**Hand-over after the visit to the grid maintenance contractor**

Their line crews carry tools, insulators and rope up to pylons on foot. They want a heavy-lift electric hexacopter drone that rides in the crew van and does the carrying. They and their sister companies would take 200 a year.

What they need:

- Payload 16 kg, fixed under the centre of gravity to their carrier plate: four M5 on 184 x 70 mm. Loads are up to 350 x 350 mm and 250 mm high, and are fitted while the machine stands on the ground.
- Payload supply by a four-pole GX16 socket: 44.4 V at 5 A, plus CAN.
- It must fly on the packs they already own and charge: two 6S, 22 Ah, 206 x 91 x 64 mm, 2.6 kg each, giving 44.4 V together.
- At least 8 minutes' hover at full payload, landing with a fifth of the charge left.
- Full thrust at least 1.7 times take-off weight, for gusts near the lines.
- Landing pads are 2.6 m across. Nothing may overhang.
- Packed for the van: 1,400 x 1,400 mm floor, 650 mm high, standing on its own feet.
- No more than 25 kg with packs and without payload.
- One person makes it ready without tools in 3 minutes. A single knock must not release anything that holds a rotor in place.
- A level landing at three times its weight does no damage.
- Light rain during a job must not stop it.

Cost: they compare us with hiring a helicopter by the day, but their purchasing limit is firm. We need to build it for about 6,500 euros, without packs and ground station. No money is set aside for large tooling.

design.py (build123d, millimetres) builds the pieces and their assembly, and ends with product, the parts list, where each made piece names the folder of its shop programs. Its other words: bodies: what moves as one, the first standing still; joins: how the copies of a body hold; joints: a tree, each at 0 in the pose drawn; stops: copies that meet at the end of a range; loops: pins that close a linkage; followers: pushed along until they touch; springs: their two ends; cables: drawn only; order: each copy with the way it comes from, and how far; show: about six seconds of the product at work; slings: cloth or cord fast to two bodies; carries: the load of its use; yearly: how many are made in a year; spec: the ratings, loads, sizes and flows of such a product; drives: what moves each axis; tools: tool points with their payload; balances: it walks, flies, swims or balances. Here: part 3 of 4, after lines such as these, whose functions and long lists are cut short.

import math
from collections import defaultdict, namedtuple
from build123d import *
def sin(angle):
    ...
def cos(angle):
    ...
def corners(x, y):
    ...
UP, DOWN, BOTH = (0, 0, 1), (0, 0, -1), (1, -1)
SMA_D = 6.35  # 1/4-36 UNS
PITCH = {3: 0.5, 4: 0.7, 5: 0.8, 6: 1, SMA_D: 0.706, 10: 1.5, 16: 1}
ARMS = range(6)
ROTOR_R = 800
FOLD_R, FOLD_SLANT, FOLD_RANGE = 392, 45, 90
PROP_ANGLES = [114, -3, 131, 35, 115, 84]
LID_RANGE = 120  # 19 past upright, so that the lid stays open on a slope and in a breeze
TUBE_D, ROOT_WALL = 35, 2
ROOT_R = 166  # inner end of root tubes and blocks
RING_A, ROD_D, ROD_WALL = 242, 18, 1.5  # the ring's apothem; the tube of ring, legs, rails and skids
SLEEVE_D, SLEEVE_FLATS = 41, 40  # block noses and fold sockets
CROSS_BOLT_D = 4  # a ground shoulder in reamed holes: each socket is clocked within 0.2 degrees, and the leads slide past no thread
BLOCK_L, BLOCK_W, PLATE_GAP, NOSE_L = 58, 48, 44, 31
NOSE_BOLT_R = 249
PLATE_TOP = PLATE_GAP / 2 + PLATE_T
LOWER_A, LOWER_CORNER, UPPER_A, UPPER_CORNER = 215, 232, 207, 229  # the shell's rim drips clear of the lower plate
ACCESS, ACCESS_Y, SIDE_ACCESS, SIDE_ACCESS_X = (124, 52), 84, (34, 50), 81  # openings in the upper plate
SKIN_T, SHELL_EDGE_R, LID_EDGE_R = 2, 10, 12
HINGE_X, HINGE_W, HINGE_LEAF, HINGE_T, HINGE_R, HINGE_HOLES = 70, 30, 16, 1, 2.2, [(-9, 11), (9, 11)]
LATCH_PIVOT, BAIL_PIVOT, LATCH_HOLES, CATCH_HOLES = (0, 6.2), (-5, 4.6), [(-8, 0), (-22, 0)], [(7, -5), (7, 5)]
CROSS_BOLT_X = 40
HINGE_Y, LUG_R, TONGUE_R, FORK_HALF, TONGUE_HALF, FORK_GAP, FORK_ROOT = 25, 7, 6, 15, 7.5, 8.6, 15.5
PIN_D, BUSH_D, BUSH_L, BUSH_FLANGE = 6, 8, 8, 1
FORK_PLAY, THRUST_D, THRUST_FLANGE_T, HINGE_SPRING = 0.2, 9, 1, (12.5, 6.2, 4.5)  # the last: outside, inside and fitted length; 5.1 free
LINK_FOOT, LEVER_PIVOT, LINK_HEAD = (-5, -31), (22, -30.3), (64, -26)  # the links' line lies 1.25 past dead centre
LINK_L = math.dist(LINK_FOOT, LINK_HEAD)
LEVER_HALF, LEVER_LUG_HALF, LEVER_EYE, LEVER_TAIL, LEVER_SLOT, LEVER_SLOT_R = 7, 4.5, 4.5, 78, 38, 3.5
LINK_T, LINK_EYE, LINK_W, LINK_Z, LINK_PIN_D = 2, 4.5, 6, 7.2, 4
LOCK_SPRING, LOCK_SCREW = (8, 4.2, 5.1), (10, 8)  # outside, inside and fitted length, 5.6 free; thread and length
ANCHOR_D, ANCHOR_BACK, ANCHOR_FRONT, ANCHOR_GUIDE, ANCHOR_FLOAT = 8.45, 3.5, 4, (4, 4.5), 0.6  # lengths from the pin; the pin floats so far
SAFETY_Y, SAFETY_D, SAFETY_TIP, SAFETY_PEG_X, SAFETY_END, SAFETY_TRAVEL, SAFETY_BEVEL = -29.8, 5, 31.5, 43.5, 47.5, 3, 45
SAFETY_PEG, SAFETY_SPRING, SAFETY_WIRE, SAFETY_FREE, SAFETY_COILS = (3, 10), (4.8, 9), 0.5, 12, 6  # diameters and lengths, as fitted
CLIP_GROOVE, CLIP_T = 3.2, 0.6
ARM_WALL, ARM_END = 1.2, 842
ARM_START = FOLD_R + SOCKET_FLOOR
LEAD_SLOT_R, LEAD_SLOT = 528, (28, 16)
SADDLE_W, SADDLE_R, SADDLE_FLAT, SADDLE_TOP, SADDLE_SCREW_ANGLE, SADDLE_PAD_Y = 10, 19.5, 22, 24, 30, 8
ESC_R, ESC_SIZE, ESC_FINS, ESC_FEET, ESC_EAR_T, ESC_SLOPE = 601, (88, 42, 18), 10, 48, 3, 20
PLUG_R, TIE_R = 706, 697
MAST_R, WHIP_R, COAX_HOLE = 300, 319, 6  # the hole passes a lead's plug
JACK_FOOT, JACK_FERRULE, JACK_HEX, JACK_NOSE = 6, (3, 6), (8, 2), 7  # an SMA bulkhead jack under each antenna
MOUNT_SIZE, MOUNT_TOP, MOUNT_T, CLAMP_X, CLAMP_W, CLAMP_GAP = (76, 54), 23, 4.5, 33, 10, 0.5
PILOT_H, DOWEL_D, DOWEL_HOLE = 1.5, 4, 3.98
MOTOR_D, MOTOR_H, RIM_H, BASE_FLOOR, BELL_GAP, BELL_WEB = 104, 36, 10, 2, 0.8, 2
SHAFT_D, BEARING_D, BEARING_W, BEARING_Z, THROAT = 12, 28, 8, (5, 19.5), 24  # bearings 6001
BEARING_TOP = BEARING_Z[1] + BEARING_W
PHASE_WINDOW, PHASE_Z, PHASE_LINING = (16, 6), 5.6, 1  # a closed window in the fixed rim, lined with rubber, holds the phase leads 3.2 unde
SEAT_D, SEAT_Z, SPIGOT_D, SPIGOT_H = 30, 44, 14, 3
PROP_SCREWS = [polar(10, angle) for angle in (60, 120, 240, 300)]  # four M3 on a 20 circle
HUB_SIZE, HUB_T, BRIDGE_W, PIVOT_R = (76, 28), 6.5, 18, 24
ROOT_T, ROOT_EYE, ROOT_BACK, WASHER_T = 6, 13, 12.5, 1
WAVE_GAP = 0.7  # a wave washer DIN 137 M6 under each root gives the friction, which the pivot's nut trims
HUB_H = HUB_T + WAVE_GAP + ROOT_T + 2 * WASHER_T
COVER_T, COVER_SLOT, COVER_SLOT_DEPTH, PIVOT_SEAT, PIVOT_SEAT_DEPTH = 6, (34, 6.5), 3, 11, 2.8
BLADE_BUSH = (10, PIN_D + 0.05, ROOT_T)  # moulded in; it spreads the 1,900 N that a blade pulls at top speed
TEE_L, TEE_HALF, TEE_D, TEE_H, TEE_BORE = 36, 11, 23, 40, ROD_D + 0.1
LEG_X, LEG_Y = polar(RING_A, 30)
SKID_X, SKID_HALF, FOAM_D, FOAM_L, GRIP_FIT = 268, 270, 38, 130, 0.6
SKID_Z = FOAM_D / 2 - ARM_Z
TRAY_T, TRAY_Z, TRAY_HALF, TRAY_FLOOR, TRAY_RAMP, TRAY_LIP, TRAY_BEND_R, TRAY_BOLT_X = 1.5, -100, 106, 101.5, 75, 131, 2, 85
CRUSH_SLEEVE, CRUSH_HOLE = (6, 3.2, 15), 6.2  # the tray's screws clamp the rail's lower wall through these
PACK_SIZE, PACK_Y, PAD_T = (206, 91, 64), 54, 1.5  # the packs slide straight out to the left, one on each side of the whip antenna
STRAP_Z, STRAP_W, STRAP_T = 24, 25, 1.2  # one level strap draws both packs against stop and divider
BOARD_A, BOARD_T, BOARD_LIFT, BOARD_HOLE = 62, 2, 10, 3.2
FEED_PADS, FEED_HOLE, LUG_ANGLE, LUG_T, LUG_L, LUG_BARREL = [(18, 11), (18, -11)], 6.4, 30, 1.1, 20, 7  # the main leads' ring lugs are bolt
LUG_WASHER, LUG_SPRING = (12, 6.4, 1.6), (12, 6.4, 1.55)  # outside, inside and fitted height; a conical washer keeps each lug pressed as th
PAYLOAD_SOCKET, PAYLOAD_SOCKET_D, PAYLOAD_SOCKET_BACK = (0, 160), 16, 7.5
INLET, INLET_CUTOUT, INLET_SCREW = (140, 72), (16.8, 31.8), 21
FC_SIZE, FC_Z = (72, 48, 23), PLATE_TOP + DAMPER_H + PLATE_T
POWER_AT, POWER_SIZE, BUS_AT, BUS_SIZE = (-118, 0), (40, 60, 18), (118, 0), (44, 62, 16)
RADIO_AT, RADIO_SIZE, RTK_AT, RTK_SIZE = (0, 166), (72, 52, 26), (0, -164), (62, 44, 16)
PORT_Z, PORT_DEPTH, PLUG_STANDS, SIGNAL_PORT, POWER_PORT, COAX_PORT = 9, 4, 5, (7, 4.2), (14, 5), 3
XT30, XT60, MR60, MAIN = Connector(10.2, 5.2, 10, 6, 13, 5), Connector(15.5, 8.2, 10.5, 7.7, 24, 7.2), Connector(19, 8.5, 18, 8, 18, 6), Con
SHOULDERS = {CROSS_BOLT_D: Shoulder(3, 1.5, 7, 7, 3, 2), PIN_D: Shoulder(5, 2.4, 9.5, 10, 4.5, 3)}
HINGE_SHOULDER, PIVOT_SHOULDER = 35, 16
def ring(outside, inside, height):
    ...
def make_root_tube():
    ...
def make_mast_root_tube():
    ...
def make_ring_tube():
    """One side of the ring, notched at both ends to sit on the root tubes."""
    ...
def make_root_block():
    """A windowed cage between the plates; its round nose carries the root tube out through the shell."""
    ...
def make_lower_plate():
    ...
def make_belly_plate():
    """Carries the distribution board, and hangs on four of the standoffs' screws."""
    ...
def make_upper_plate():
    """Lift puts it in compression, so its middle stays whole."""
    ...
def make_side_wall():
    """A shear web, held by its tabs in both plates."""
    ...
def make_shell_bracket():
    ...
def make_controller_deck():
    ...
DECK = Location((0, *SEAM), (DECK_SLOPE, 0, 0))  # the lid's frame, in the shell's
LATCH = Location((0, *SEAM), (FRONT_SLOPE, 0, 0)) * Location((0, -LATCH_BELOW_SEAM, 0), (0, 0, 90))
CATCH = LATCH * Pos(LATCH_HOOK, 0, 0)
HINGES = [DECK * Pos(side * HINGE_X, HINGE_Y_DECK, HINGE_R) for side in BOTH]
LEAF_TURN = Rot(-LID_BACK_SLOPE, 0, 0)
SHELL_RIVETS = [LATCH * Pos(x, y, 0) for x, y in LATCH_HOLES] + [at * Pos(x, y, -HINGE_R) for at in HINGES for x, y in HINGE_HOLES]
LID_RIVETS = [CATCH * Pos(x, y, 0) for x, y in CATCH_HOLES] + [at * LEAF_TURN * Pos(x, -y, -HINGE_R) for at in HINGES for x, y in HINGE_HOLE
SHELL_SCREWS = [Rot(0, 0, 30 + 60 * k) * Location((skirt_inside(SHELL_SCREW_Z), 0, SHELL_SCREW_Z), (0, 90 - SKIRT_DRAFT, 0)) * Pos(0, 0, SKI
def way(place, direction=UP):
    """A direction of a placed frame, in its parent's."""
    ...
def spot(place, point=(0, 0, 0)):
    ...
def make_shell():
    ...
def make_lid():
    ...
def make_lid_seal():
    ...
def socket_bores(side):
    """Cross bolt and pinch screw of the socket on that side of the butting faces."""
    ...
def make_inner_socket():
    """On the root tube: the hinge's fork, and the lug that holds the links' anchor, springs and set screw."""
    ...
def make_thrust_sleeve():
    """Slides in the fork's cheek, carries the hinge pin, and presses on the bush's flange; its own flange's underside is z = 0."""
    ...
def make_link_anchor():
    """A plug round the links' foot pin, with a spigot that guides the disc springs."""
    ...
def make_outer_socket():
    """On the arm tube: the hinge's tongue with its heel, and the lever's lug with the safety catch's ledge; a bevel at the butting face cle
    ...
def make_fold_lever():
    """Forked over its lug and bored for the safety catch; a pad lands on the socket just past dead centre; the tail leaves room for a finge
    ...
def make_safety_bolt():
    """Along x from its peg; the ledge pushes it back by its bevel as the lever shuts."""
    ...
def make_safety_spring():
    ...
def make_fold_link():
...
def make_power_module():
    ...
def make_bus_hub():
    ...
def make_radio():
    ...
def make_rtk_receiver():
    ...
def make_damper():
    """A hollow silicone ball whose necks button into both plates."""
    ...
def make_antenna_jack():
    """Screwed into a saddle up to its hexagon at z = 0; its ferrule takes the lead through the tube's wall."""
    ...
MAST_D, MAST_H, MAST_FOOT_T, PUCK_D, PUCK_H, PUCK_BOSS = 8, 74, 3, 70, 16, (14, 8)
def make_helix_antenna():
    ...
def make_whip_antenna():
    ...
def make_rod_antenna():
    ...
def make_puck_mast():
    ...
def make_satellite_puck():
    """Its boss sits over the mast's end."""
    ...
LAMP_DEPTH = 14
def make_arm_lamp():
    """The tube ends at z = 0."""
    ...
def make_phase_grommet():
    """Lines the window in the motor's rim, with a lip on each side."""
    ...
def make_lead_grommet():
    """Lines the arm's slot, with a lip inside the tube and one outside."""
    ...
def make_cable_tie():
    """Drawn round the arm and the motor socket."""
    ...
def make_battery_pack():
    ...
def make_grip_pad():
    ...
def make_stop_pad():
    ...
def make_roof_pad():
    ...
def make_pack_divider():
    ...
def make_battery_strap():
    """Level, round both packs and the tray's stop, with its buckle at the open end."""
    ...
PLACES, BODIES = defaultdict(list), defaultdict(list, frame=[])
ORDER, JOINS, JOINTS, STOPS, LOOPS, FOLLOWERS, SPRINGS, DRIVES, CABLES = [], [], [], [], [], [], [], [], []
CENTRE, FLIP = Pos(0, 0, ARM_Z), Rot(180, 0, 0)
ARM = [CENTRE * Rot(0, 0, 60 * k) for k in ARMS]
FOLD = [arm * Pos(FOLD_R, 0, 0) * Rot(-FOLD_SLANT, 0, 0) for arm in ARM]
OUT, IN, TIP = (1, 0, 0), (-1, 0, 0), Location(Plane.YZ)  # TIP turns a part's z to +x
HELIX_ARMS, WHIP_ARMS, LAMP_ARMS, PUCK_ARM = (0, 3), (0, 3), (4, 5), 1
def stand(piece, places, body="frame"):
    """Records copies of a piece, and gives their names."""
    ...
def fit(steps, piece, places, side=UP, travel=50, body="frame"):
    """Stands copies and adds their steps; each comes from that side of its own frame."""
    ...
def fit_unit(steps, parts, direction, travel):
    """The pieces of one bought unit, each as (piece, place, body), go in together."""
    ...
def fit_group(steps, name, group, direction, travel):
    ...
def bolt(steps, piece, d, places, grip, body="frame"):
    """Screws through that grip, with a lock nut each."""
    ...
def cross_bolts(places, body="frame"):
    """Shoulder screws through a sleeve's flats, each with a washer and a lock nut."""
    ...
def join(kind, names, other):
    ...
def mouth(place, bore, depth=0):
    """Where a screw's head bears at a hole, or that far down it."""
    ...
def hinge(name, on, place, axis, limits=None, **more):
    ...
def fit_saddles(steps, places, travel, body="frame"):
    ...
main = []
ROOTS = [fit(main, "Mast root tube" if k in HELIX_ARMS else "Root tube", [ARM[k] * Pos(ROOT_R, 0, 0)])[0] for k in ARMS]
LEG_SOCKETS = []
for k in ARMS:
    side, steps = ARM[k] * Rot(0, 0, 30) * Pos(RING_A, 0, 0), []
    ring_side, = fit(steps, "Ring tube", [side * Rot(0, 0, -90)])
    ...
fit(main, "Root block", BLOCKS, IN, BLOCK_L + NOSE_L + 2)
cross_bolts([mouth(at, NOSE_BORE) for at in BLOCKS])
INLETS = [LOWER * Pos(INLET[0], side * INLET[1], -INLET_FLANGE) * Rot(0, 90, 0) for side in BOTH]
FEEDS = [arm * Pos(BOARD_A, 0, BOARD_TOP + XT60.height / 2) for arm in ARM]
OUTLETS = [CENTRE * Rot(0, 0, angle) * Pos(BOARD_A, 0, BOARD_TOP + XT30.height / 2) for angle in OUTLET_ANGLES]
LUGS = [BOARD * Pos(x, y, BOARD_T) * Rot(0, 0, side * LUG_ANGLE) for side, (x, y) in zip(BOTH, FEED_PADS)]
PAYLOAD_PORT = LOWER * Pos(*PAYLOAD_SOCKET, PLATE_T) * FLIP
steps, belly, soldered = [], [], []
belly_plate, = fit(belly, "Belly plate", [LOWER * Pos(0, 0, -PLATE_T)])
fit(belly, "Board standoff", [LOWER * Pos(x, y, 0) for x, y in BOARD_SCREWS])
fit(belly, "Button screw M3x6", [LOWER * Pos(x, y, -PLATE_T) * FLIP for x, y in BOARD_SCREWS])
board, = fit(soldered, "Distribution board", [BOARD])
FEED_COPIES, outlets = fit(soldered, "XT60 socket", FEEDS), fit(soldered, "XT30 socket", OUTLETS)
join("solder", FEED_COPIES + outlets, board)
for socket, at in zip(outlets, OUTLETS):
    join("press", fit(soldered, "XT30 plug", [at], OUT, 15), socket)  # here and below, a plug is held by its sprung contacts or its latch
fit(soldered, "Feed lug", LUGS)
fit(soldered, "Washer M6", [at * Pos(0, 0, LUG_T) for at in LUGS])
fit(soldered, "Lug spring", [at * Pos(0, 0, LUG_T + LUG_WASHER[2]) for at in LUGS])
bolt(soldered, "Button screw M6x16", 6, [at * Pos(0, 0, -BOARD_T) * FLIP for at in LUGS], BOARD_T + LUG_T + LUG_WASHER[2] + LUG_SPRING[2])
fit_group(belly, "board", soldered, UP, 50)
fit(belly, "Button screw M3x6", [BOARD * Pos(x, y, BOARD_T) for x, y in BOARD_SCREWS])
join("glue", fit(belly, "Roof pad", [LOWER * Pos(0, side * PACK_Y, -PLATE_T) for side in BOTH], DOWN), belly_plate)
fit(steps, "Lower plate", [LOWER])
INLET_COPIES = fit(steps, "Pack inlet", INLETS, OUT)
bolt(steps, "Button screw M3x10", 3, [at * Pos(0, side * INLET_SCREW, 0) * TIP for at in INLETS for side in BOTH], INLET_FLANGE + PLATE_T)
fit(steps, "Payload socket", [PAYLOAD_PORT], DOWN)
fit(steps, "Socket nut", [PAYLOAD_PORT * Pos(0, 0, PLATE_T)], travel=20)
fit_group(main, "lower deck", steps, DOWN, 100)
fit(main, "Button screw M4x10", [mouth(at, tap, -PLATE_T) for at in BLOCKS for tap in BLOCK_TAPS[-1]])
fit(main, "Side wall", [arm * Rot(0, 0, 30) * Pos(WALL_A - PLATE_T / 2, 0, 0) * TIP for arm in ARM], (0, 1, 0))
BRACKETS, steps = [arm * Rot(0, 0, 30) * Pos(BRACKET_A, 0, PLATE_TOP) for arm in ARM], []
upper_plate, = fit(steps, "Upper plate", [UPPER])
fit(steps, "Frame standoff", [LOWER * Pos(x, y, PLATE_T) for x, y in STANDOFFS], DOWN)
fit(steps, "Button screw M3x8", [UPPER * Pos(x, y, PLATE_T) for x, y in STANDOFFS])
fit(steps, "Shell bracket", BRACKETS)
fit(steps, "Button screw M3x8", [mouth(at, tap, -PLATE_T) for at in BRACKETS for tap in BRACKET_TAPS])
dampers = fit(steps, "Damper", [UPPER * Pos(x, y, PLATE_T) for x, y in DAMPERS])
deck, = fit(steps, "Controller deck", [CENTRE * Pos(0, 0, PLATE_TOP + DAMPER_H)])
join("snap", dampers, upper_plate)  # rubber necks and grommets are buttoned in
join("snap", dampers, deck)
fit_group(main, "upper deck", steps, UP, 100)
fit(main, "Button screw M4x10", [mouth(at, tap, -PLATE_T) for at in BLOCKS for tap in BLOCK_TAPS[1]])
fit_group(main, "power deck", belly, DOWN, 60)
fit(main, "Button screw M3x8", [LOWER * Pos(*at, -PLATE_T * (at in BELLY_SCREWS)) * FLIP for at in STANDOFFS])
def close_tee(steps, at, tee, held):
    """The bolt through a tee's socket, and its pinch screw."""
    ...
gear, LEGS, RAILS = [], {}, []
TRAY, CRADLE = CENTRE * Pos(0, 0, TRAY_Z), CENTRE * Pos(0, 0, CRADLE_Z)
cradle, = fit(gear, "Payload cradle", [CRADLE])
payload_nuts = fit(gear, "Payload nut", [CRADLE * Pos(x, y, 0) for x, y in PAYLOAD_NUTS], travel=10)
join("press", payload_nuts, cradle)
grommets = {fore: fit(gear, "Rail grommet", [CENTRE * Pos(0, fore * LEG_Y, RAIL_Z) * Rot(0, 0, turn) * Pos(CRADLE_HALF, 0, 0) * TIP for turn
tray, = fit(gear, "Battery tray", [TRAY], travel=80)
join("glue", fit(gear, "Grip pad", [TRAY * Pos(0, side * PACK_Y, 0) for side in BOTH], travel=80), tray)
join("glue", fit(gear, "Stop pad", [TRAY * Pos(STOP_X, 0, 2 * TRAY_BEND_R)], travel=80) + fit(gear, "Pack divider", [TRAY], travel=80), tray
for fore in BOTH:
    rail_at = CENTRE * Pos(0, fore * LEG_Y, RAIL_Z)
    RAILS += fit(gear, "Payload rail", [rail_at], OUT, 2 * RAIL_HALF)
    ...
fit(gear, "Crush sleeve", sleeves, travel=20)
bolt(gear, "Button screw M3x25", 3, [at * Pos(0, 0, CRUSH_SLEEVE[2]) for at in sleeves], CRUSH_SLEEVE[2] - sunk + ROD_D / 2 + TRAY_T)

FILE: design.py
for side in BOTH:
    steps, skid_at, tees = [], CENTRE * Pos(side * SKID_X, 0, SKID_Z) * Rot(0, 0, 90), {}
    skid, = fit(steps, "Skid", [skid_at])
    for fore in BOTH:
        at = skid_at * Pos(fore * LEG_Y, 0, 0) * Rot(0, 0, 90 + 90 * fore)
        tees[fore] = at, fit(steps, "Tee", [at], IN, SKID_HALF - LEG_Y + TEE_L)[0]
        bolt(steps, "Button screw M3x28", 3, [mouth(at, TEE_BORES[-1])], 2 * TEE_HALF)
        end = skid_at * Rot(0, 0, 90 - 90 * fore) * Pos(SKID_HALF, 0, 0)
        join("press", fit(steps, "Skid sleeve", [end * Pos(-FOAM_L, 0, 0)], OUT, FOAM_L + 5) + fit(steps, "Skid plug", [end * TIP]), skid)
    fit_group(gear, "right skid" if side > 0 else "left skid", steps, DOWN, 50)
    for fore, (at, tee) in tees.items():
        close_tee(gear, at, tee, LEGS[side, fore])
fit_group(main, "landing gear", gear, DOWN, 100)
for n, (at, leg) in enumerate(zip(LEG_SOCKETS, [(1, 1), (-1, 1), (-1, -1), (1, -1)])):
    close_tee(main, at, f"Leg socket-{n + 1}", LEGS[leg])

# ---------------------------------------------------------------- arms
for k in ARMS:
    for arms, at in (((*HELIX_ARMS, PUCK_ARM), ARM[k] * Pos(MAST_R, 0, 0)), (WHIP_ARMS + LAMP_ARMS, ARM[k] * Pos(WHIP_R, 0, 0) * FLIP)):
        if k in arms:
            fit_saddles(main, [at], 100)
HELIX_SEATS = [ARM[k] * Pos(MAST_R, 0, SADDLE_TOP) for k in HELIX_ARMS]
WHIP_SEATS, ROD_SEATS = ([ARM[k] * Pos(WHIP_R, 0, -SADDLE_TOP) * FLIP for k in arms] for arms in (WHIP_ARMS, LAMP_ARMS))
fit(main, "Antenna jack", HELIX_SEATS + WHIP_SEATS + ROD_SEATS, travel=20)  # its lead goes in first, plug and all, and turns freely until it is plugged in


def lever_swing(fold):
    """How far the lever stands open when the arm is folded so far."""
    def head(angle):
        pivot = Vector(0, HINGE_Y) + Vector(LEVER_PIVOT[0], LEVER_PIVOT[1] - HINGE_Y).rotate(Axis.Z, angle)
        span, crank = Vector(LINK_FOOT) - pivot, math.dist(LEVER_PIVOT, LINK_HEAD)
        return math.degrees(math.atan2(span.Y, span.X) + math.acos((span.length ** 2 + crank ** 2 - LINK_L ** 2) / (2 * span.length * crank)))
    return math.floor((math.degrees(math.atan2(LINK_HEAD[1] - LEVER_PIVOT[1], LINK_HEAD[0] - LEVER_PIVOT[0])) + fold - head(fold)) % 360 * 100) / 100


def fit_fold(k, stowed):
    at, arm, lever_body, links, catch, steps, pieces = FOLD[k], f"arm {k}", f"lever {k}", f"links {k}", f"safety {k}", [], []
    outer, = fit(steps, "Outer socket", [at], body=arm)
    pin_at = at * Pos(0, HINGE_Y, 0)
    join("press", fit(steps, "Hinge bush", [pin_at * face * Pos(0, 0, TONGUE_HALF) for face in (Pos(), FLIP)], travel=20, body=arm), outer)  # sold oversize and drawn as fitted
    loaded, anchor = [], at * Pos(*LINK_FOOT) * TIP
    inner, = fit(loaded, "Inner socket", [at])
    plug = fit(loaded, "Link anchor", [anchor], travel=30)
    fit(loaded, "Lock spring", [anchor * Pos(0, 0, ANCHOR_FRONT)], travel=30)
    fit(loaded, "Lock screw", [anchor * Pos(0, 0, ANCHOR_FRONT + LOCK_SPRING[2] + LOCK_SCREW[1])], travel=30)
    fit_group(steps, f"inner socket {k}", loaded, way(at, IN), 30)
    flange = pin_at * Pos(0, 0, FORK_HALF + FORK_PLAY)
    fit(steps, "Thrust sleeve", [flange], travel=20)
    fit(steps, "Hinge spring", [flange * Pos(0, 0, THRUST_FLANGE_T)], travel=20)
    fit(steps, "Hinge pin", [flange * Pos(0, 0, THRUST_FLANGE_T + HINGE_SPRING[2] - HINGE_SHOULDER)])
    fit(steps, "Washer M5", [pin_at * FLIP * Pos(0, 0, FORK_HALF)], travel=15)
    fit(steps, "Lock nut M5", [pin_at * FLIP * Pos(0, 0, FORK_HALF + 1)], travel=15)
    lever, = fit(pieces, "Fold lever", [at], body=lever_body)
    seat, peg_at = at * Pos(SAFETY_END, SAFETY_Y, 0), at * Pos(SAFETY_PEG_X, SAFETY_Y, 0)
    spring, = fit(pieces, "Safety spring", [seat * TIP], DOWN, 45, lever_body)
    safety, = fit(pieces, "Safety bolt", [peg_at], IN, 35, catch)
    peg, = fit(pieces, "Safety peg", [peg_at * Pos(0, SAFETY_D / 2 - 0.6, 0) * Rot(90, 0, 0)], travel=15, body=catch)
    join("press", [peg], safety)
    ORDER.append({"group": lever_body, "steps": pieces})
    steps.append({"put": [f"@{lever_body}"], "path": [way(at, (SAFETY_TRAVEL + 1, 0, 0)), way(at, (0, -30, 0))]})
    join("press", fit(steps, "Lever pin", [at * Pos(*LEVER_PIVOT, -LEVER_HALF)], travel=30, body=arm), outer)
    link_at = at * Location(Plane(LINK_FOOT, x_dir=Vector(LINK_HEAD) - Vector(LINK_FOOT), z_dir=UP))
    pair = fit(steps, "Fold link", [link_at * face * Pos(0, 0, LINK_Z) for face in (Pos(), FLIP)], (0, 0, 1), 20, links)
    for x, body, tight_in in ((0, "frame", plug), (LINK_L, links, pair)):
        pin, = fit(steps, "Link pin", [link_at * Pos(x, 0, LINK_GRIP / 2)], travel=30, body=body)
        join("press", tight_in, pin)
        join("snap", fit(steps, "E-clip", [link_at * Pos(x, 0, LINK_GRIP / 2 - LINK_PIN_GROOVE[0] - CLIP_T) * Rot(0, 0, 90)], IN, 10, body), pin)
    fit_group(main, f"fold {k}", steps, way(at, OUT), 70)
    freed = stowed | {catch: SAFETY_TRAVEL}
    hinge(arm, "frame", pin_at, UP, [0, FOLD_RANGE], after=freed, holds_by=[lever, outer])  # lift shuts it; on the ground the links hold it and press the lever on its stop
    hinge(lever_body, arm, at * Pos(*LEVER_PIVOT), DOWN, [0, lever_swing(FOLD_RANGE)], after=freed, holds_by=[safety, outer])
    JOINTS.append({"name": catch, "type": "slide", "on": lever_body, "moves": catch, "at": spot(peg_at), "axis": way(at, OUT), "range": [0, SAFETY_TRAVEL]})
    SPRINGS.append({"copy": spring, "from": [catch, spot(seat)], "to": [lever_body, spot(seat, (SAFETY_SPRING[1], 0, 0))]})
    STOPS.extend({"joint": catch, "at": end, "between": [peg, lever]} for end in (0, SAFETY_TRAVEL))
    hinge(links, lever_body, at * Pos(*LINK_HEAD), UP)
    LOOPS.append({"between": [links, "frame"], "at": spot(at, (*LINK_FOOT, 0)), "axis": way(at)})
    STOPS.extend([{"joint": lever_body, "at": 0, "between": [lever, outer]}, {"joint": arm, "at": FOLD_RANGE, "between": [outer, inner]}])
    return inner, outer


def close_socket(k, side, socket, held, body):
    bores = socket_bores(side)
    cross_bolts([mouth(FOLD[k], bores["cross"])], body)
    fit(main, "Cap screw M4x12", [mouth(FOLD[k], bores["clear"])], body=body)
    join("clamp", [socket], held)


def fit_arm_tube(k):
    at, body, steps = ARM[k], f"arm {k}", []
    arm_tube, = fit(steps, "Arm tube", [at * Pos(ARM_START, 0, 0)], body=body)
    fit_saddles(steps, [at * Pos(ESC_R + side * ESC_FEET, 0, 0) for side in (-1, 1)], 300, body)
    join("snap", fit(steps, "Lead grommet", [at * Pos(LEAD_SLOT_R, 0, 0)], travel=20, body=body), arm_tube)
    controller = at * Pos(ESC_R, 0, SADDLE_TOP)
    fit_unit(steps, [(piece, controller, body) for piece in ("Controller case", "Controller board", "Controller heat sink")], UP, 40)
    fit(steps, "Button screw M3x8", [controller * Pos(x, y, ESC_EAR_T) for x, y in corners(ESC_FEET, SADDLE_PAD_Y)], body=body)
    held_by, end = ("glue", "Arm lamp") if k in LAMP_ARMS else ("press", "Arm plug")
    join(held_by, fit(steps, end, [at * Pos(ARM_END, 0, 0) * TIP], body=body), arm_tube)
    fit_group(main, f"arm tube {k}", steps, way(at, OUT), 70)
    return arm_tube


def fit_motor(k, arm_tube):
    axis, body, rotor, steps, turning = ARM[k] * Pos(ROTOR_R, 0, 0), f"arm {k}", f"rotor {k}", [], []
    at, spun = axis * Pos(0, 0, MOUNT_TOP), Pos(spot(axis)) * Rot(0, 0, PROP_ANGLES[k]) * Pos(0, 0, MOUNT_TOP)
    base, = fit(steps, "Motor base", [at], body=body)
    join("snap", fit(steps, "Phase grommet", [at], IN, 15, body), base)
    inner_rings = []
    for z in BEARING_Z[::-1]:
        outer_ring, inner_ring = fit_unit(steps, [("Bearing outer ring", at * Pos(0, 0, z), body), ("Bearing inner ring", at * Pos(0, 0, z), rotor)], DOWN, 40)
        join("press", [outer_ring], base)  # bearings have transition fits, K7 and j5, drawn at their nominal sizes
        inner_rings.append(inner_ring)
        if z == BEARING_Z[1]:
            fit(steps, "Bearing spacer", [at * Pos(0, 0, BEARING_Z[0] + BEARING_W)], DOWN, body=body)
            fit(steps, "Shaft collar", [at * Pos(0, 0, BEARING_Z[0] + BEARING_W)], DOWN, body=rotor)
    join("snap", fit(steps, "Circlip", [at * Pos(0, 0, BEARING_Z[0] - 1.2)], DOWN, 20, body), base)
    stator, _ = fit_unit(steps, [("Stator core", at, body), ("Stator winding", at, body)], UP, 40)
    join("glue", [stator], base)
    bell, = fit(turning, "Motor bell", [spun], body=rotor)
    shaft, = fit(turning, "Motor shaft", [spun], body=rotor)
    magnets, = fit(turning, "Magnet ring", [spun], DOWN, body=rotor)
    fit(turning, "Shaft collar", [spun * Pos(0, 0, BEARING_TOP)], DOWN, body=rotor)
    join("press", [bell, *inner_rings], shaft)
    join("glue", [magnets], bell)
    fit_group(steps, f"bell {k}", turning, UP, 50)
    fit(steps, "Shaft washer", [spun * Pos(0, 0, BEARING_Z[0]) * FLIP], body=rotor)
    join("glue", fit(steps, "Button screw M5x10", [spun * Pos(0, 0, BEARING_Z[0] - 1) * FLIP], body=rotor), shaft)  # threadlocker; the screw carries lift but no torque
    mount, = fit(steps, "Motor mount", [axis], DOWN, body=body)
    join("press", fit(steps, "Mount dowel", [axis * Pos(-CLAMP_X, 0, TUBE_D / 2 - 3)], DOWN, body=body), mount)
    fit(steps, "Cap screw M4x12", [mouth(axis, hole) for hole in MOUNT_HOLES], body=body)
    fit_group(main, f"motor {k}", steps, UP, 50)
    caps = [axis * Pos(side * CLAMP_X, 0, 0) for side in BOTH]
    join("clamp", [mount, *fit(main, "Mount cap", caps, DOWN, body=body)], arm_tube)
    fit(main, "Cap screw M4x20", [mouth(cap, hole) for cap in caps for hole in CAP_HOLES], body=body)
    plug_at = ARM[k] * Pos(PLUG_R, 0, (TUBE_D + MR60.height) / 2)
    socket, = fit(main, "Motor socket", [plug_at], body=body)
    join("press", fit(main, "Motor plug", [plug_at], OUT, 10, body), socket)
    tie, = stand("Cable tie", [ARM[k] * Pos(TIE_R, 0, 0)], body)
    main.append({"put": [tie], "in_place": "tied"})
    JOINS.extend([tie, other, "tie"] for other in (socket, arm_tube))
    hinge(rotor, body, at, UP if k % 2 else DOWN)
    DRIVES.append({"joint": rotor, "by": [stator, magnets], "rated": 3, "peak": 4.5, "speed": 24000})  # 115 rpm a volt: 36 A and 54 A in the winding; 120 N of thrust at 4,000 rpm and peak torque; hover with the payload, 2,850 rpm and 2.3 N m
    return spun * Pos(0, 0, SEAT_Z)


def stowed(k):
    """The hub across its arm, and both blades folded inward along it."""
    return {f"rotor {k}": (60 * k + 90 - PROP_ANGLES[k]) * (1 if k % 2 else -1) % 360, f"blade {k}a": 90, f"blade {k}b": -90}


SEATS = []
for k in ARMS:
    inner, outer = fit_fold(k, stowed(k))
    close_socket(k, -1, inner, ROOTS[k], "frame")
    arm_tube = fit_arm_tube(k)
    close_socket(k, 1, outer, arm_tube, f"arm {k}")
    feed, = stand("XT60 plug", [FEEDS[k]])  # the controller's harness is pushed down the arm, plug first, on the hinge's side of the cross bolts
    main.append({"put": [feed], "path": [way(FEEDS[k], (XT60.nose + 3, 0, 0)), (0, 0, 100)]})
    join("press", [feed], FEED_COPIES[k])
    SEATS.append(fit_motor(k, arm_tube))

# ---------------------------------------------------------------- avionics and antennas
FC, POWER, BUS, RADIO, RTK = CENTRE * Pos(0, 0, FC_Z), *[CENTRE * Pos(x, y, PLATE_TOP) for x, y in (POWER_AT, BUS_AT, RADIO_AT, RTK_AT)]
for piece, at, ports in (("Flight controller", FC, FC_PORTS), ("Power module", POWER, POWER_PORTS), ("Bus hub", BUS, BUS_PORTS), ("Radio", RADIO, RADIO_PORTS), ("RTK receiver", RTK, RTK_PORTS)):
    module, = fit(main, piece, [at])
    join("glue", [module], deck if at is FC else upper_plate)  # double-sided foam tape
    for name, socket in ports.items():
        join("press", fit(main, {"coax": "Coax plug", "power": "Power plug"}.get(name.split()[0], "Signal plug"), [at * socket], travel=8), module)
for piece, seats in (("Helix antenna", HELIX_SEATS), ("Whip antenna", WHIP_SEATS), ("Rod antenna", ROD_SEATS)):
    fit(main, piece, [at * Pos(0, 0, JACK_HEX[1]) for at in seats], travel=20)
mast, = fit(main, "Puck mast", [ARM[PUCK_ARM] * Pos(MAST_R, 0, SADDLE_TOP)], travel=20)
fit(main, "Button screw M3x8", [ARM[PUCK_ARM] * Pos(MAST_R, side * SADDLE_PAD_Y, SADDLE_TOP + MAST_FOOT_T) for side in BOTH])
join("glue", fit(main, "Satellite puck", [ARM[PUCK_ARM] * Pos(MAST_R, 0, SADDLE_TOP + MAST_H)]), mast)

# ---------------------------------------------------------------- shell and lid
steps = []
shell, = fit(steps, "Shell", [CENTRE])
join("glue", fit(steps, "Lid seal", [CENTRE * DECK]), shell)
lid, = fit(steps, "Lid", [CENTRE * DECK], body="lid")
for at in HINGES:
    fit_unit(steps, [("Hinge fixed leaf", CENTRE * at, "frame"), ("Hinge moving leaf", CENTRE * at * LEAF_TURN, "lid")], way(at), 30)

catch, = fit(steps, "Catch plate", [CENTRE * CATCH], body="lid")
lid_rivets = fit(steps, "Blind rivet", [CENTRE * at * Pos(0, 0, HINGE_T) for at in LID_RIVETS], travel=12, body="lid")
latch_base, latch_lever, bail = [stand(piece, [CENTRE * LATCH], body)[0] for piece, body in (("Latch base", "frame"), ("Latch lever", "latch"), ("Latch bail", "bail"))]
steps.append({"put": [latch_base, latch_lever, bail], "path": [way(LATCH, (3.5, 0, 0)), way(LATCH, (0, 0, 30))]})
fit(steps, "Blind rivet", [CENTRE * at * Pos(0, 0, -SKIN_T) * FLIP for at in SHELL_RIVETS[:2]] + [CENTRE * at * Pos(0, 0, HINGE_T) for at in SHELL_RIVETS[2:]], travel=12)  # the latch's from inside
fit_group(main, "canopy", steps, UP, 200)
fit(main, "Button screw M3x8", [CENTRE * at for at in SHELL_SCREWS], travel=15)
tether, = stand("Lid tether", [CENTRE])
main.append({"put": [tether], "in_place": "tied"})
JOINS.extend([[tether, lid, "glue"], [tether, upper_plate, "tie"]])
hinge("latch", "frame", CENTRE * LATCH * Pos(LATCH_PIVOT[0], 0, LATCH_PIVOT[1]), (0, 1, 0), [0, 130], holds_by=[bail, catch])
hinge("bail", "latch", CENTRE * LATCH * Pos(BAIL_PIVOT[0], 0, BAIL_PIVOT[1]), (0, -1, 0), [0, 180])
hinge("lid", "frame", CENTRE * HINGES[0], IN, [0, LID_RANGE], after={"latch": 130, "bail": 175}, holds_by=[bail, catch])
FOLLOWERS.append({"joint": "bail", "between": [bail, catch, *lid_rivets[:2], lid, shell], "toward": -1})  # the bail lies on what is under it until a finger lifts it

# ---------------------------------------------------------------- propellers and packs
for k, seat in enumerate(SEATS):
    rotor, steps, pivots = f"rotor {k}", [], [seat * Rot(0, 0, turn) * Pos(PIVOT_R, 0, 0) for turn in (0, 180)]
    fit(steps, "Propeller hub", [seat], body=rotor)
    fit(steps, "Wave washer", [at * Pos(0, 0, HUB_T + (WAVE_GAP - 0.5) / 2) for at in pivots], body=rotor)
    washers = fit(steps, "Blade washer", [at * Pos(0, 0, HUB_T + WAVE_GAP) for at in pivots], body=rotor)
    for at, letter, washer in zip(pivots, "ab", washers):
        name = f"blade {k}{letter}"
        root = at * Pos(0, 0, HUB_H - WASHER_T - ROOT_T / 2)
        blade_copy, _ = fit_unit(steps, [("Blade CCW" if k % 2 else "Blade CW", root, name), ("Blade bush", root * Pos(0, 0, -ROOT_T / 2), name)], UP, 50)
        hinge(name, rotor, at, UP, [-90, 90], holds_by=[washer, blade_copy])
    fit(steps, "Blade washer", [at * Pos(0, 0, HUB_H - WASHER_T) for at in pivots], body=rotor)
    fit(steps, "Hub plate", [seat * Pos(0, 0, HUB_H)], body=rotor)
    fit(steps, "Blade pivot", [at * Pos(0, 0, HUB_H + COVER_T - PIVOT_SEAT_DEPTH - PIVOT_SHOULDER) for at in pivots], body=rotor)
    fit(steps, "Lock nut M5", [at * FLIP for at in pivots], travel=15, body=rotor)
    fit_group(main, f"propeller {k}", steps, UP, 30)
    fit(main, "Cap screw M3x25", [seat * Pos(x, y, HUB_H + COVER_T - COVER_SLOT_DEPTH) for x, y in PROP_SCREWS], body=rotor)
PACKS = [TRAY * Pos(0, side * PACK_Y, PAD_T) for side in BOTH]
packs = fit(main, "Battery pack", PACKS, IN, 1300)
strap, = stand("Battery strap", [TRAY * Pos(0, 0, STRAP_Z)])
main.append({"put": [strap], "in_place": "tied"})
JOINS.extend([strap, other, "tie"] for other in (*packs, tray))  # drawn tight in its buckle
for inlet, at in zip(INLET_COPIES, INLETS):
    join("press", fit(main, "Pack plug", [at], OUT, 15), inlet)
ORDER += main


# ================================================================ wiring, inside the frame and arms
def lead(d, colour, *points, cover="rubber"):
    """A cable through (body, place, point, direction) stations."""
    CABLES.append({"d": d, "finish": f"{colour} {cover}", "through": [[body, spot(at, point), way(at, tuple(Vector(heading).normalized()))] for body, at, point, heading in points]})


def plugged(module, socket, sense=-1):
    """A lead's end in its plug: arriving, or leaving with sense 1."""
    return "frame", module * socket, (0, 0, PLUG_STANDS), (0, 0, sense)


def via(point, heading):
    return "frame", CENTRE, point, heading


def along(k, lane, *radii, sense=1):
    """Stations in a lane of an arm's tubes, outward or inward."""
    return [("frame" if r < FOLD_R else f"arm {k}", ARM[k], (r, *lane), (sense, 0, 0)) for r in radii]


def service_loop(k, side, y, start_z, end_z):
    """One flat turn between the plates; it closes up by the 27 that the fold draws down the arm."""
    return [("frame", ARM[k], (LOOP_AT + LOOP_R * sin(turn), y + side * LOOP_R * (1 - cos(turn)), start_z + (end_z - start_z) * turn / 360), (cos(turn), side * sin(turn), 0)) for turn in range(0, 361, 60)]


def through_fold(k, out=0, aside=0):
    """A lead's stations in the arm's harness, which keeps to the hinge's side of all three cross bolts; out and aside are its place in the bundle."""
    def lane(angle):
        return tuple(Vector(HARNESS_R + out, aside).rotate(Axis.Z, angle))[:2]
    return *along(k, lane(0), ROOT_R - 2, NOSE_BOLT_R + 6), *along(k, lane(-FOLD_SLANT), FOLD_R - CROSS_BOLT_X - 6, FOLD_R - 20, FOLD_R + 20, FOLD_R + CROSS_BOLT_X + 6)


HARNESS_D, HARNESS_R, LOOP_AT, LOOP_R, MAST_LANE, WHIP_LANE = 10, 7.6, 124, 19, (-5, 5), (-5, -4)
ESC_IN, ESC_OUT, ESC_Z = ESC_R - ESC_SIZE[0] / 2, ESC_R + ESC_SIZE[0] / 2, SADDLE_TOP + ESC_LEAD_Z
for k in ARMS:
    arm, at = f"arm {k}", ARM[k]
    CABLES.append({"d": HARNESS_D, "finish": "black fabric", "through": [[body, spot(at, point), way(at, OUT)] for body, _, point, _ in through_fold(k)]})  # a braided sleeve keeps the leads in one stiff bundle
    for side, colour in zip(BOTH, ("red", "black")):
        lead(4.5, colour, ("frame", FEEDS[k], (XT60.plug, side * XT60.pins / 2, 0), OUT), *service_loop(k, side, side * XT60.pins / 2, -8, -2), *through_fold(k, 0, side * 2.3),
             *along(k, (side * 3.6, 0), LEAD_SLOT_R - 40), (arm, at, (LEAD_SLOT_R, side * 3.6, TUBE_D / 2 - 1), (1, 0, 0.9)), (arm, at, (ESC_IN, side * 5, ESC_Z), OUT))
    rise = (SIDE_ACCESS_X, -14, 24) if k % 3 == 0 else (ACCESS_Y + 4, -8 if k % 3 == 2 else 4, 26)
    lead(2.5, "white", plugged(FC, FC_PORTS[f"arm {k}"], 1), ("frame", at, rise, (1, 0, -1)), *service_loop(k, 1, 6, 8, 4), *through_fold(k, 2.9),
         *along(k, (0, 5), LEAD_SLOT_R - 40), (arm, at, (LEAD_SLOT_R - 2, 0, TUBE_D / 2), (1, 0, 0.9)), (arm, at, (ESC_IN, 0, ESC_Z + 3), OUT))
    plug_z = (TUBE_D + MR60.height) / 2
    for phase in (-1, 0, 1):
        lead(4, "black", (arm, at, (ESC_OUT, phase * 9, ESC_Z), OUT), (arm, at, (PLUG_R - MR60.socket, phase * MR60.pins, plug_z), OUT))
        lead(4, "black", (arm, at, (PLUG_R + MR60.plug, phase * MR60.pins, plug_z), OUT), (arm, at, (ROTOR_R - MOTOR_D / 2, phase * PHASE_PITCH, MOUNT_TOP + PHASE_Z), OUT),
             (arm, at, (ROTOR_R - PHASE_END, phase * PHASE_PITCH, MOUNT_TOP + PHASE_Z), OUT))
for side, colour, lug in zip(BOTH, ("red", "black"), LUGS):  # each runs in a wide bight, so that the belly plate drops 70 with its lugs still on
    inlet, pole = INLETS[side < 0], MAIN.pins / 2
    lead(6.5, colour, ("frame", inlet, (-MAIN.socket, side * pole, 0), IN), via((126, side * 98, 15), (-1, side * 0.7, 0)), via((92, side * 102, 15), (-1, -side * 0.5, 0)), via((76, side * 72, 14), (0, -side, 0)),
         via((62, side * 40, 4), (-1, -side, -0.7)), ("frame", lug, (LUG_L, 0, LUG_BARREL / 2), IN))
    for sense, wire in zip(BOTH, ("red", "black")):
        lead(6.5, wire, via((PACK_SIZE[0] / 2, side * INLET[1] + sense * pole, TRAY_Z + 16), OUT), ("frame", inlet, (MAIN.plug, sense * pole, 0), IN))
lead(6.5, "black", ("frame", INLETS[0], (-MAIN.socket, -pole, 0), IN), via((INLET[0], 38, 16), (0, -1, 0)), via((INLET[0], -38, 16), (0, -1, 0)), ("frame", INLETS[1], (-MAIN.socket, pole, 0), OUT))
for side, colour in zip(BOTH, ("black", "red")):  # an XT30's minus pole is its left one, seen from the board
    lead(2.5, colour, ("frame", OUTLETS[0], (XT30.plug, side * XT30.pins / 2, 0), OUT), via((-18, -96 - 2 * side, 6), (-1, 0, 0.6)), via((-48, -90 - 2 * side, 27), (-1, 0.3, 0.5)),
         via((-96, -66 - 2 * side, 34), (-1, 0.5, 0)), ("frame", POWER, (-side * 3, -POWER_SIZE[1] / 2, PORT_Z), (0, 1, 0)))
    lead(2.5, colour, ("frame", OUTLETS[1], (XT30.plug, side * XT30.pins / 2, 0), OUT), via((-12 - 2 * side, 125, 4), (0, 1, 0.3)), via((-6 - 2 * side, 147, 9), (0.3, 1, 0)),
         ("frame", PAYLOAD_PORT, (-side * 2.7, 2.7, -PAYLOAD_SOCKET_BACK), UP))
lead(3, "black", plugged(BUS, BUS_PORTS["payload"], 1), via((76, 66, 34), (-1, 0.4, 0)), via((24, 90, 22), (-1, 0.8, -0.8)), via((12, 125, 14), (0, 1, 0)), via((4, 150, 14), (-0.3, 1, 0)),
     ("frame", PAYLOAD_PORT, (0, -2.7, -PAYLOAD_SOCKET_BACK), UP))
for name, module, ports in (("bus", BUS, BUS_PORTS), ("radio", RADIO, RADIO_PORTS), ("rtk", RTK, RTK_PORTS)):
    lead(3, "black", plugged(FC, FC_PORTS[name], 1), plugged(module, ports["controller"]))
for name in ("power a", "power b"):
    lead(4, "red", plugged(POWER, POWER_PORTS[name], 1), plugged(FC, FC_PORTS[name]))
lead(3, "red", plugged(POWER, POWER_PORTS["power radio"], 1), via((-96, 128, 33), (0.6, 1, 0)), plugged(RADIO, RADIO_PORTS["power"]))
for k, stations in ((4, [via((-100, -76, 29), (1, -0.2, 0)), via((-50, -76, 27), (1, -0.3, -0.3)), via((-36, -92, 15), (-0.2, -1, -0.5))]),
                    (5, [via((-80, -64, 30), (1, -0.3, 0)), via((-20, -72, 28), (1, 0, -0.2)), via((36, -84, 15), (1, -0.6, -0.3))])):
    lead(2, "green", plugged(POWER, POWER_PORTS[f"lamp {k}"], 1), *stations, *service_loop(k, -1, 0, 9, 4), *through_fold(k, -2.9), *along(k, (0, -9), LEAD_SLOT_R - 30, ARM_END - LAMP_DEPTH))
PUCK_WAY = [("frame", ARM[PUCK_ARM], (r, 8, z), (1, 0, -fall)) for r, z, fall in ((195, 26, 0), (UPPER_CORNER, 26, 0.5), (242, 21.4, 0), (MAST_R - 30, 21.4, 0))]
lead(3, "black", plugged(BUS, BUS_PORTS["puck"], 1), via((112, 100, 28), (-0.5, 1, 0)),  # outside, along the root tube and once round the mast
     *PUCK_WAY, ("frame", ARM[PUCK_ARM], (MAST_R - 8, 2, SADDLE_TOP + 10), (0.2, -0.3, 1)),
     *[("frame", ARM[PUCK_ARM], (MAST_R + 5.6 * cos(turn), 5.6 * sin(turn), SADDLE_TOP + 20 + (turn - 225) / 9), (-sin(turn), cos(turn), 1.1)) for turn in range(225, 496, 90)],
     ("frame", ARM[PUCK_ARM], (MAST_R - 10, 0, SADDLE_TOP + MAST_H), UP))
JACK_END = SADDLE_TOP - JACK_FOOT - JACK_FERRULE[1]
UNDER_PLATE = PLATE_GAP / 2 - 4
for k, module, socket, stations in (
        (0, RTK, RTK_PORTS["coax 0"], [via((18, -96, 26), (0.2, 1, -0.5)), via((60, -60, UNDER_PLATE), (1, 0.8, 0))]),
        (3, RTK, RTK_PORTS["coax 3"], [via((-18, -96, 26), (-0.2, 1, -0.5)), via((-60, -60, UNDER_PLATE), (-1, 0.8, 0))])):
    lead(1.8, "black", plugged(module, socket, 1), *stations, *along(k, MAST_LANE, 135, ROOT_R, NOSE_BOLT_R), ("frame", ARM[k], (MAST_R - 12, -3, 2), OUT), ("frame", ARM[k], (MAST_R, 0, JACK_END), UP))
for k, stations in ((0, [via((30, 96, 26), (0.2, -1, -0.5)), via((66, 60, UNDER_PLATE), (1, -0.8, 0))]), (3, [via((-30, 96, 26), (-0.2, -1, -0.5)), via((-66, 60, UNDER_PLATE), (-1, -0.8, 0))]),
                    *[(k, [via((side * 14, 96, 26), (0, -1, -0.5)), via((side * 42, 20, UNDER_PLATE), (0, -1, 0)), via((side * 46, -56, UNDER_PLATE), (side * 0.3, -1, 0))]) for k, side in ((4, -1), (5, 1))]):
    lead(1.8, "black", plugged(RADIO, RADIO_PORTS[f"coax {k}"], 1), *stations, *along(k, WHIP_LANE, 135, ROOT_R, NOSE_BOLT_R), ("frame", ARM[k], (WHIP_R - 12, -3, -2), OUT),
         ("frame", ARM[k], (WHIP_R, 0, -JACK_END), DOWN))
lead(4, "black", *PUCK_WAY, cover="fabric")  # a braided sleeve guards the puck's lead over the upper plate's edge and through the shell


def copies(name, piece):
    return [at * piece for at in PLACES[name]]


if __name__ == "__main__":
    assembly = Compound(children=[
        *copies("Root tube", make_root_tube()),  # Root tube
        *copies("Mast root tube", make_mast_root_tube()),  # Mast root tube
        *copies("Ring tube", make_ring_tube()),  # Ring tube
        *copies("Leg socket", make_leg_socket()),  # Leg socket
        *copies("Root block", make_root_block()),  # Root block
        *copies("Lower plate", make_lower_plate()),  # Lower plate
        *copies("Belly plate", make_belly_plate()),  # Belly plate
        *copies("Upper plate", make_upper_plate()),  # Upper plate
        *copies("Side wall", make_side_wall()),  # Side wall
        *copies("Shell bracket", make_shell_bracket()),  # Shell bracket
        *copies("Controller deck", make_controller_deck()),  # Controller deck
        *copies("Distribution board", make_distribution_board()),  # Distribution board
        *copies("Shell", make_shell()),  # Shell
        *copies("Lid", make_lid()),  # Lid
        *copies("Lid seal", make_lid_seal()),  # Lid seal
        *copies("Inner socket", make_inner_socket()),  # Inner socket
        *copies("Outer socket", make_outer_socket()),  # Outer socket
        *copies("Fold lever", make_fold_lever()),  # Fold lever
        *copies("Fold link", make_fold_link()),  # Fold link
        *copies("Link pin", make_link_pin()),  # Link pin
        *copies("Link anchor", make_link_anchor()),  # Link anchor
        *copies("Thrust sleeve", make_thrust_sleeve()),  # Thrust sleeve
        *copies("Safety bolt", make_safety_bolt()),  # Safety bolt
        *copies("Safety spring", make_safety_spring()),  # Safety spring
        *copies("Arm tube", make_arm_tube()),  # Arm tube
        *copies("Saddle", make_saddle()),  # Saddle
        *copies("Motor mount", make_motor_mount()),  # Motor mount
        *copies("Mount cap", make_mount_cap()),  # Mount cap
        *copies("Motor base", make_motor_base()),  # Motor base
        *copies("Motor bell", make_motor_bell()),  # Motor bell
        *copies("Motor shaft", make_motor_shaft()),  # Motor shaft
        *copies("Bearing spacer", make_bearing_spacer()),  # Bearing spacer
        *copies("Shaft collar", make_shaft_collar()),  # Shaft collar
        *copies("Propeller hub", make_propeller_hub()),  # Propeller hub
        *copies("Hub plate", make_hub_plate()),  # Hub plate
        *copies("Blade CCW", make_blade_ccw()),  # Blade CCW
        *copies("Blade CW", make_blade_cw()),  # Blade CW
        *copies("Blade bush", ring(*BLADE_BUSH)),  # Blade bush
        *copies("Tee", make_tee()),  # Tee
        *copies("Leg", make_leg()),  # Leg
        *copies("Skid", make_skid()),  # Skid
        *copies("Payload rail", make_payload_rail()),  # Payload rail
        *copies("Skid sleeve", make_skid_sleeve()),  # Skid sleeve
        *copies("Battery tray", make_battery_tray()),  # Battery tray
        *copies("Payload cradle", make_payload_cradle()),  # Payload cradle
        *copies("Stator core", make_stator_core()),  # Stator core
        *copies("Stator winding", make_stator_winding()),  # Stator winding
        *copies("Magnet ring", make_magnet_ring()),  # Magnet ring
        *copies("Bearing outer ring", make_bearing_outer_ring()),  # Bearing outer ring
        *copies("Bearing inner ring", make_bearing_inner_ring()),  # Bearing inner ring
        *copies("Controller case", make_controller_case()),  # Controller case
        *copies("Controller board", make_controller_board()),  # Controller board
        *copies("Controller heat sink", make_controller_heat_sink()),  # Controller heat sink
        *copies("Flight controller", make_flight_controller()),  # Flight controller
        *copies("Power module", make_power_module()),  # Power module
        *copies("Bus hub", make_bus_hub()),  # Bus hub
        *copies("Radio", make_radio()),  # Radio
        *copies("RTK receiver", make_rtk_receiver()),  # RTK receiver
        *copies("Damper", make_damper()),  # Damper
        *copies("Helix antenna", make_helix_antenna()),  # Helix antenna
        *copies("Whip antenna", make_whip_antenna()),  # Whip antenna
        *copies("Rod antenna", make_rod_antenna()),  # Rod antenna
        *copies("Antenna jack", make_antenna_jack()),  # Antenna jack
        *copies("Puck mast", make_puck_mast()),  # Puck mast
        *copies("Satellite puck", make_satellite_puck()),  # Satellite puck
        *copies("Arm lamp", make_arm_lamp()),  # Arm lamp
        *copies("Battery pack", make_battery_pack()),  # Battery pack
        *copies("Grip pad", make_grip_pad()),  # Grip pad
        *copies("Stop pad", make_stop_pad()),  # Stop pad
        *copies("Roof pad", make_roof_pad()),  # Roof pad
        *copies("Pack divider", make_pack_divider()),  # Pack divider
        *copies("Battery strap", make_battery_strap()),  # Battery strap
        *copies("Pack inlet", make_pack_inlet()),  # Pack inlet
        *copies("Pack plug", make_plug(MAIN)),  # Pack plug
        *copies("Feed lug", make_feed_lug()),  # Feed lug
        *copies("Payload socket", make_payload_socket()),  # Payload socket
        *copies("Socket nut", make_socket_nut()),  # Socket nut
        *copies("XT60 socket", make_socket(XT60)),  # XT60 socket
        *copies("XT60 plug", make_plug(XT60)),  # XT60 plug
        *copies("XT30 socket", make_socket(XT30)),  # XT30 socket
        *copies("XT30 plug", make_plug(XT30)),  # XT30 plug
        *copies("Motor socket", make_socket(MR60)),  # Motor socket
        *copies("Motor plug", make_plug(MR60)),  # Motor plug
        *copies("Signal plug", make_module_plug(*SIGNAL_PORT)),  # Signal plug
        *copies("Power plug", make_module_plug(*POWER_PORT)),  # Power plug
        *copies("Coax plug", make_coax_plug()),  # Coax plug
        *copies("Lead grommet", make_lead_grommet()),  # Lead grommet
        *copies("Phase grommet", make_phase_grommet()),  # Phase grommet
        *copies("Rail grommet", make_rail_grommet()),  # Rail grommet
        *copies("Cable tie", make_cable_tie()),  # Cable tie
        *copies("Arm plug", make_tube_plug(TUBE_D, ARM_WALL)),  # Arm plug
        *copies("Skid plug", make_tube_plug(ROD_D, ROD_WALL)),  # Skid plug
        *copies("Latch base", make_latch_base()),  # Latch base
        *copies("Latch lever", make_latch_lever()),  # Latch lever
        *copies("Latch bail", make_latch_bail()),  # Latch bail
        *copies("Catch plate", make_catch_plate()),  # Catch plate
        *copies("Hinge fixed leaf", make_hinge_fixed_leaf()),  # Hinge fixed leaf
        *copies("Hinge moving leaf", make_hinge_moving_leaf()),  # Hinge moving leaf
        *copies("Lid tether", make_lid_tether()),  # Lid tether
        *copies("Lock spring", ring(*LOCK_SPRING)),  # Lock spring
        *copies("Hinge spring", ring(*HINGE_SPRING)),  # Hinge spring
        *copies("Lug spring", ring(*LUG_SPRING)),  # Lug spring
        *copies("Lock screw", make_set_screw(*LOCK_SCREW)),  # Lock screw
        *copies("Safety peg", make_dowel(*SAFETY_PEG)),  # Safety peg
        *copies("Payload nut", make_clinch_nut()),  # Payload nut
        *copies("Crush sleeve", ring(*CRUSH_SLEEVE)),  # Crush sleeve
        *copies("Wave washer", ring(12, 6.4, 0.5)),  # Wave washer
        *copies("Blind rivet", make_blind_rivet()),  # Blind rivet
        *copies("Frame standoff", make_frame_standoff()),  # Frame standoff
        *copies("Board standoff", ring(6, 3, BOARD_LIFT)),  # Board standoff
        *copies("Hinge bush", make_flanged_bush()),  # Hinge bush
        *copies("Hinge pin", make_shoulder_screw(PIN_D, HINGE_SHOULDER)),  # Hinge pin
        *copies("Blade pivot", make_shoulder_screw(PIN_D, PIVOT_SHOULDER)),  # Blade pivot
        *copies("Lever pin", make_dowel(LINK_PIN_D, 2 * LEVER_HALF)),  # Lever pin
        *copies("Mount dowel", make_dowel(DOWEL_D, 8)),  # Mount dowel
        *copies("E-clip", make_e_clip()),  # E-clip
        *copies("Circlip", make_circlip()),  # Circlip
        *copies("Blade washer", ring(20, 6.4, WASHER_T)),  # Blade washer
        *copies("Shaft washer", ring(15, 5.3, 1)),  # Shaft washer
        *copies("Washer M6", ring(*LUG_WASHER)),  # Washer M6
        *copies("Washer M5", ring(10, 5.3, 1)),  # Washer M5
        *copies("Washer M3", ring(7, 3.2, 0.5)),  # Washer M3
        *copies("Cross bolt", make_shoulder_screw(CROSS_BOLT_D, SLEEVE_FLATS)),  # Cross bolt
        *copies("Saddle screw", make_button_screw(3, 5)),  # Saddle screw
        *copies("Button screw M3x6", make_button_screw(3, 6)),  # Button screw M3x6
        *copies("Button screw M3x8", make_button_screw(3, 8)),  # Button screw M3x8
        *copies("Button screw M3x10", make_button_screw(3, 10)),  # Button screw M3x10
        *copies("Button screw M3x25", make_button_screw(3, 25)),  # Button screw M3x25
        *copies("Button screw M3x28", make_button_screw(3, 28)),  # Button screw M3x28
        *copies("Button screw M4x10", make_button_screw(4, 10)),  # Button screw M4x10
        *copies("Button screw M5x10", make_button_screw(5, 10)),  # Button screw M5x10
        *copies("Button screw M6x16", make_button_screw(6, 16)),  # Button screw M6x16
        *copies("Cap screw M3x12", make_cap_screw(3, 12)),  # Cap screw M3x12
        *copies("Cap screw M3x25", make_cap_screw(3, 25)),  # Cap screw M3x25
        *copies("Cap screw M4x12", make_cap_screw(4, 12)),  # Cap screw M4x12
        *copies("Cap screw M4x20", make_cap_screw(4, 20)),  # Cap screw M4x20
        *copies("Lock nut M3", make_lock_nut(3)),  # Lock nut M3
        *copies("Lock nut M5", make_lock_nut(5)),  # Lock nut M5
        *copies("Lock nut M6", make_lock_nut(6)),  # Lock nut M6
    ])

BLACK, TUBING, PLATE, STRONG = "black anodised", "aluminium 6061-T6", "aluminium 5052-H32", "aluminium 7075-T6"


def made(material, finish, *names):
    return {name: {"folder": name.lower().replace(" ", "_"), "material": material, "finish": finish} for name in names}


def bought(what, material, finish, grams, **more):
    return {"bought": what, "material": material, "finish": finish, "grams": grams, **more}


def thread(male, d, start, end):
    return {"male": male, "d": d, "pitch": PITCH[d], "from": [0, 0, start], "to": [0, 0, end]}


MOTOR, ESC = "frameless brushless outrunner motor 100 x 15, 36 slots, 42 poles, 115 rpm/V, 48 V 54 A, 3 N m", "brushless speed controller 12S 80 A, 50 V, potted, with telemetry"
TOGGLE, LID_HINGE = "toggle latch 50 x 18, wire bail, zinc steel, 300 N", "flat hinge 30 x 32 x 1, stainless steel, two rivets a leaf"
BLADES = "folding propeller blades 28 inch, carbon-filled nylon with brass bushes, in balanced pairs matched to 0.1 g"
PATCH = " with nylon locking patch DIN 267-28"  # on every screw that has neither a lock nut nor threadlocker
UNPATCHED = [f"Button screw {size}" for size in ("M3x10", "M3x25", "M3x28", "M5x10", "M6x16")]
SMA_PLUG, SHOULDER = [thread(False, SMA_D, 0, JACK_NOSE)], {d: [thread(True, size.thread, -size.neck, -size.tail)] for d, size in SHOULDERS.items()}
SPIN = 6 * 360

product = {
    "name": "Heavy-lift folding hexacopter",
    "yearly": 200,
    "pieces": {
        **made(TUBING, "black paint", "Root tube", "Mast root tube", "Ring tube", "Leg socket"),
        **made(TUBING, BLACK, "Root block", "Lower plate", "Belly plate", "Upper plate", "Side wall", "Shell bracket", "Controller deck", "Saddle", "Motor mount", "Mount cap", "Motor base", "Motor bell", "Tee", "Leg",
               "Skid", "Payload rail"),
        **made(STRONG, BLACK, "Inner socket", "Outer socket", "Fold lever", "Fold link", "Arm tube", "Propeller hub", "Hub plate"),
        **made(TUBING, "aluminium", "Bearing spacer"),
        **made(PLATE, BLACK, "Battery tray", "Payload cradle"),
        **made("stainless steel 304", "stainless steel", "Safety spring"),
        **made("stainless steel 303", "stainless steel", "Link pin", "Link anchor", "Thrust sleeve", "Safety bolt", "Motor shaft", "Shaft collar"),
        **made("ABS", "#4f8fd0 paint", "Shell", "Lid"),
        **made("foam", "black foam", "Lid seal"),
        **made("FR4", "green plastic", "Distribution board"),
        "Blade CCW": bought(BLADES, "carbon-filled nylon", "#8c90a8 plastic", 69),
        "Blade CW": bought(BLADES, "carbon-filled nylon", "#8c90a8 plastic", 69),
        "Blade bush": bought(BLADES, "brass", "brass", 2.5),
        "Stator core": bought(MOTOR, "electrical steel", "steel", 205),
        "Stator winding": bought(MOTOR, "copper", "copper", 85),
        "Magnet ring": bought(MOTOR, "steel ring with neodymium magnets", "nickel", 150),
        "Bearing outer ring": {"bought": "BEARING 6001"},
        "Bearing inner ring": {"bought": "BEARING 6001"},
        "Controller case": bought(ESC, "aluminium", BLACK, 35),
        "Controller board": bought(ESC, "FR4", "green plastic", 45),
        "Controller heat sink": bought(ESC, "aluminium", BLACK, 50),
        "Flight controller": bought("flight controller 5 V 3 W, two redundant power inputs, current-limited ports, three gyros and accelerometers, barometer, CAN", "aluminium", "dark grey paint", 95),
        "Power module": bought("power module 14 to 60 V in; out: two independent 5 V 3 A, 12 V 3 A, and two 5 V limited to 0.5 A; with voltage sensing", "aluminium", BLACK, 80),
        "Bus hub": bought("CAN bus hub 5 V, three sockets", "ABS", "black plastic", 35),
        "Radio": bought("control and video radio 2.4 GHz, 12 V 10 W, with fan, four antenna sockets", "aluminium", BLACK, 125),
        "RTK receiver": bought("RTK satellite receiver with heading, 5 V 1 W", "aluminium", "dark grey paint", 55),
        "Damper": bought("vibration damper ball 15 x 14, neck 7", "silicone", "blue rubber", 2),
        "Helix antenna": bought("helix satellite antenna 27 x 52, SMA plug", "ABS", "black plastic", 22, threads=SMA_PLUG),
        "Whip antenna": bought("whip antenna 2.4 GHz, 181 long, SMA plug", "TPE", "black plastic", 18, threads=SMA_PLUG),
        "Rod antenna": bought("rod antenna 2.4 GHz, 12 x 141, SMA plug", "ABS", "black plastic", 20, threads=SMA_PLUG),
        "Antenna jack": bought("SMA bulkhead jack, front mounting, 1/4-36, crimped on an RG178 lead", "brass", "brass", 4,
                               threads=[thread(True, SMA_D, 0, -JACK_FOOT), thread(True, SMA_D, JACK_HEX[1], JACK_HEX[1] + JACK_NOSE)]),
        "Puck mast": bought("antenna mast 8 x 74, with a foot for two M3", "aluminium", BLACK, 7),
        "Satellite puck": bought("satellite receiver and compass 70 x 16, 5 V, CAN, for an 8 mast", "ABS", "white plastic", 48),
        "Arm lamp": bought("LED navigation lamp, green, 5 V 1 W, for a 35 tube", "PC", "#5ceca4 plastic", 14),
        "Battery pack": bought("lithium polymer battery pack 6S 22.2 V 22 Ah 25C, with protection board and thermistor", "lithium polymer", "black plastic", 2600),
        "Grip pad": bought("self-adhesive non-slip pad 206 x 91 x 1.5", "rubber foam", "black rubber", 9),
        "Stop pad": bought("self-adhesive non-slip pad 80 x 50 x 2", "rubber foam", "black rubber", 2.5),
        "Roof pad": bought("self-adhesive EVA foam pad 100 x 40 x 9", "foam", "black foam", 2),
        "Pack divider": bought("self-adhesive EVA foam block 206 x 54 x 17", "foam", "black foam", 9),
        "Battery strap": bought("battery strap 25 wide with cam buckle", "webbing", "black fabric", 28, flexible=True),
        "Pack inlet": bought("panel connector, two 8 mm poles, 150 A, 300 A for 10 s", "PA6", "black plastic", 28),
        "Pack plug": bought("anti-spark plug, two 8 mm poles, 150 A, 300 A for 10 s", "PA6", "black plastic", 26),
        "Feed lug": bought("bare ring terminal 10 mm2, M6", "copper", "tin-plated copper", 4),
        "Payload socket": bought("GX16 panel socket, four female contacts, 125 V 5 A", "zinc alloy", "nickel", 11.8, threads=[thread(True, PAYLOAD_SOCKET_D, 0, 11.5)]),
        "Socket nut": bought("panel nut M16 x 1", "brass", "nickel", 1.4, threads=[thread(False, PAYLOAD_SOCKET_D, 0, 2)]),
        "XT60 socket": bought("XT60PW board connector, 60 A", "brass", "yellow plastic", 5),  # both board connectors are brass pins in a nylon shell
        "XT60 plug": bought("XT60 plug, 60 A", "PA6", "yellow plastic", 5),
        "XT30 socket": bought("XT30PW board connector, 15 A", "brass", "yellow plastic", 2),
        "XT30 plug": bought("XT30 plug, 15 A", "PA6", "yellow plastic", 2),
        "Motor socket": bought("MR60 three-pole connector, 60 A", "PA6", "black plastic", 6),
        "Motor plug": bought("MR60 three-pole plug, 60 A", "PA6", "black plastic", 6),
        "Signal plug": bought("JST GH plug, four poles", "PA6", "white plastic", 0.3),
        "Power plug": bought("latching plug, six poles at 2 mm, 3 A a contact", "PA6", "white plastic", 0.8),
        "Coax plug": bought("MMCX coaxial plug", "brass", "brass", 0.8),
        "Lead grommet": bought("oblong rubber grommet 28 x 16", "rubber EPDM", "black rubber", 1),
        "Phase grommet": bought("oblong rubber grommet 16 x 6", "silicone", "black rubber", 0.2),
        "Rail grommet": bought("rubber grommet for a 24 mm hole, 24 x 18, 3 mm panel", "rubber EPDM", "black rubber", 2.4),
        "Cable tie": bought("cable tie 3.6 x 200, nylon, 180 N", "pa66", "black plastic", 1, flexible=True),
        "Skid sleeve": bought("foam sleeve 38 x 130 for an 18 tube", "foam", "black foam", 12),
        "Arm plug": bought("round tube end plug 35 x 1.2", "TPE", "black rubber", 3),
        "Skid plug": bought("round tube end plug 18 x 1.5", "TPE", "black rubber", 1),
        "Latch base": bought(TOGGLE, "zinc steel", "zinc steel", 3.6),
        "Latch lever": bought(TOGGLE, "zinc steel", "zinc steel", 4.9),
        "Latch bail": bought(TOGGLE, "zinc steel", "zinc steel", 1.8),
        "Catch plate": bought("catch plate for toggle latch 50, 18 wide, zinc steel, 400 N", "zinc steel", "zinc steel", 2),
        "Hinge fixed leaf": bought(LID_HINGE, "stainless steel", "stainless steel", 5.5),
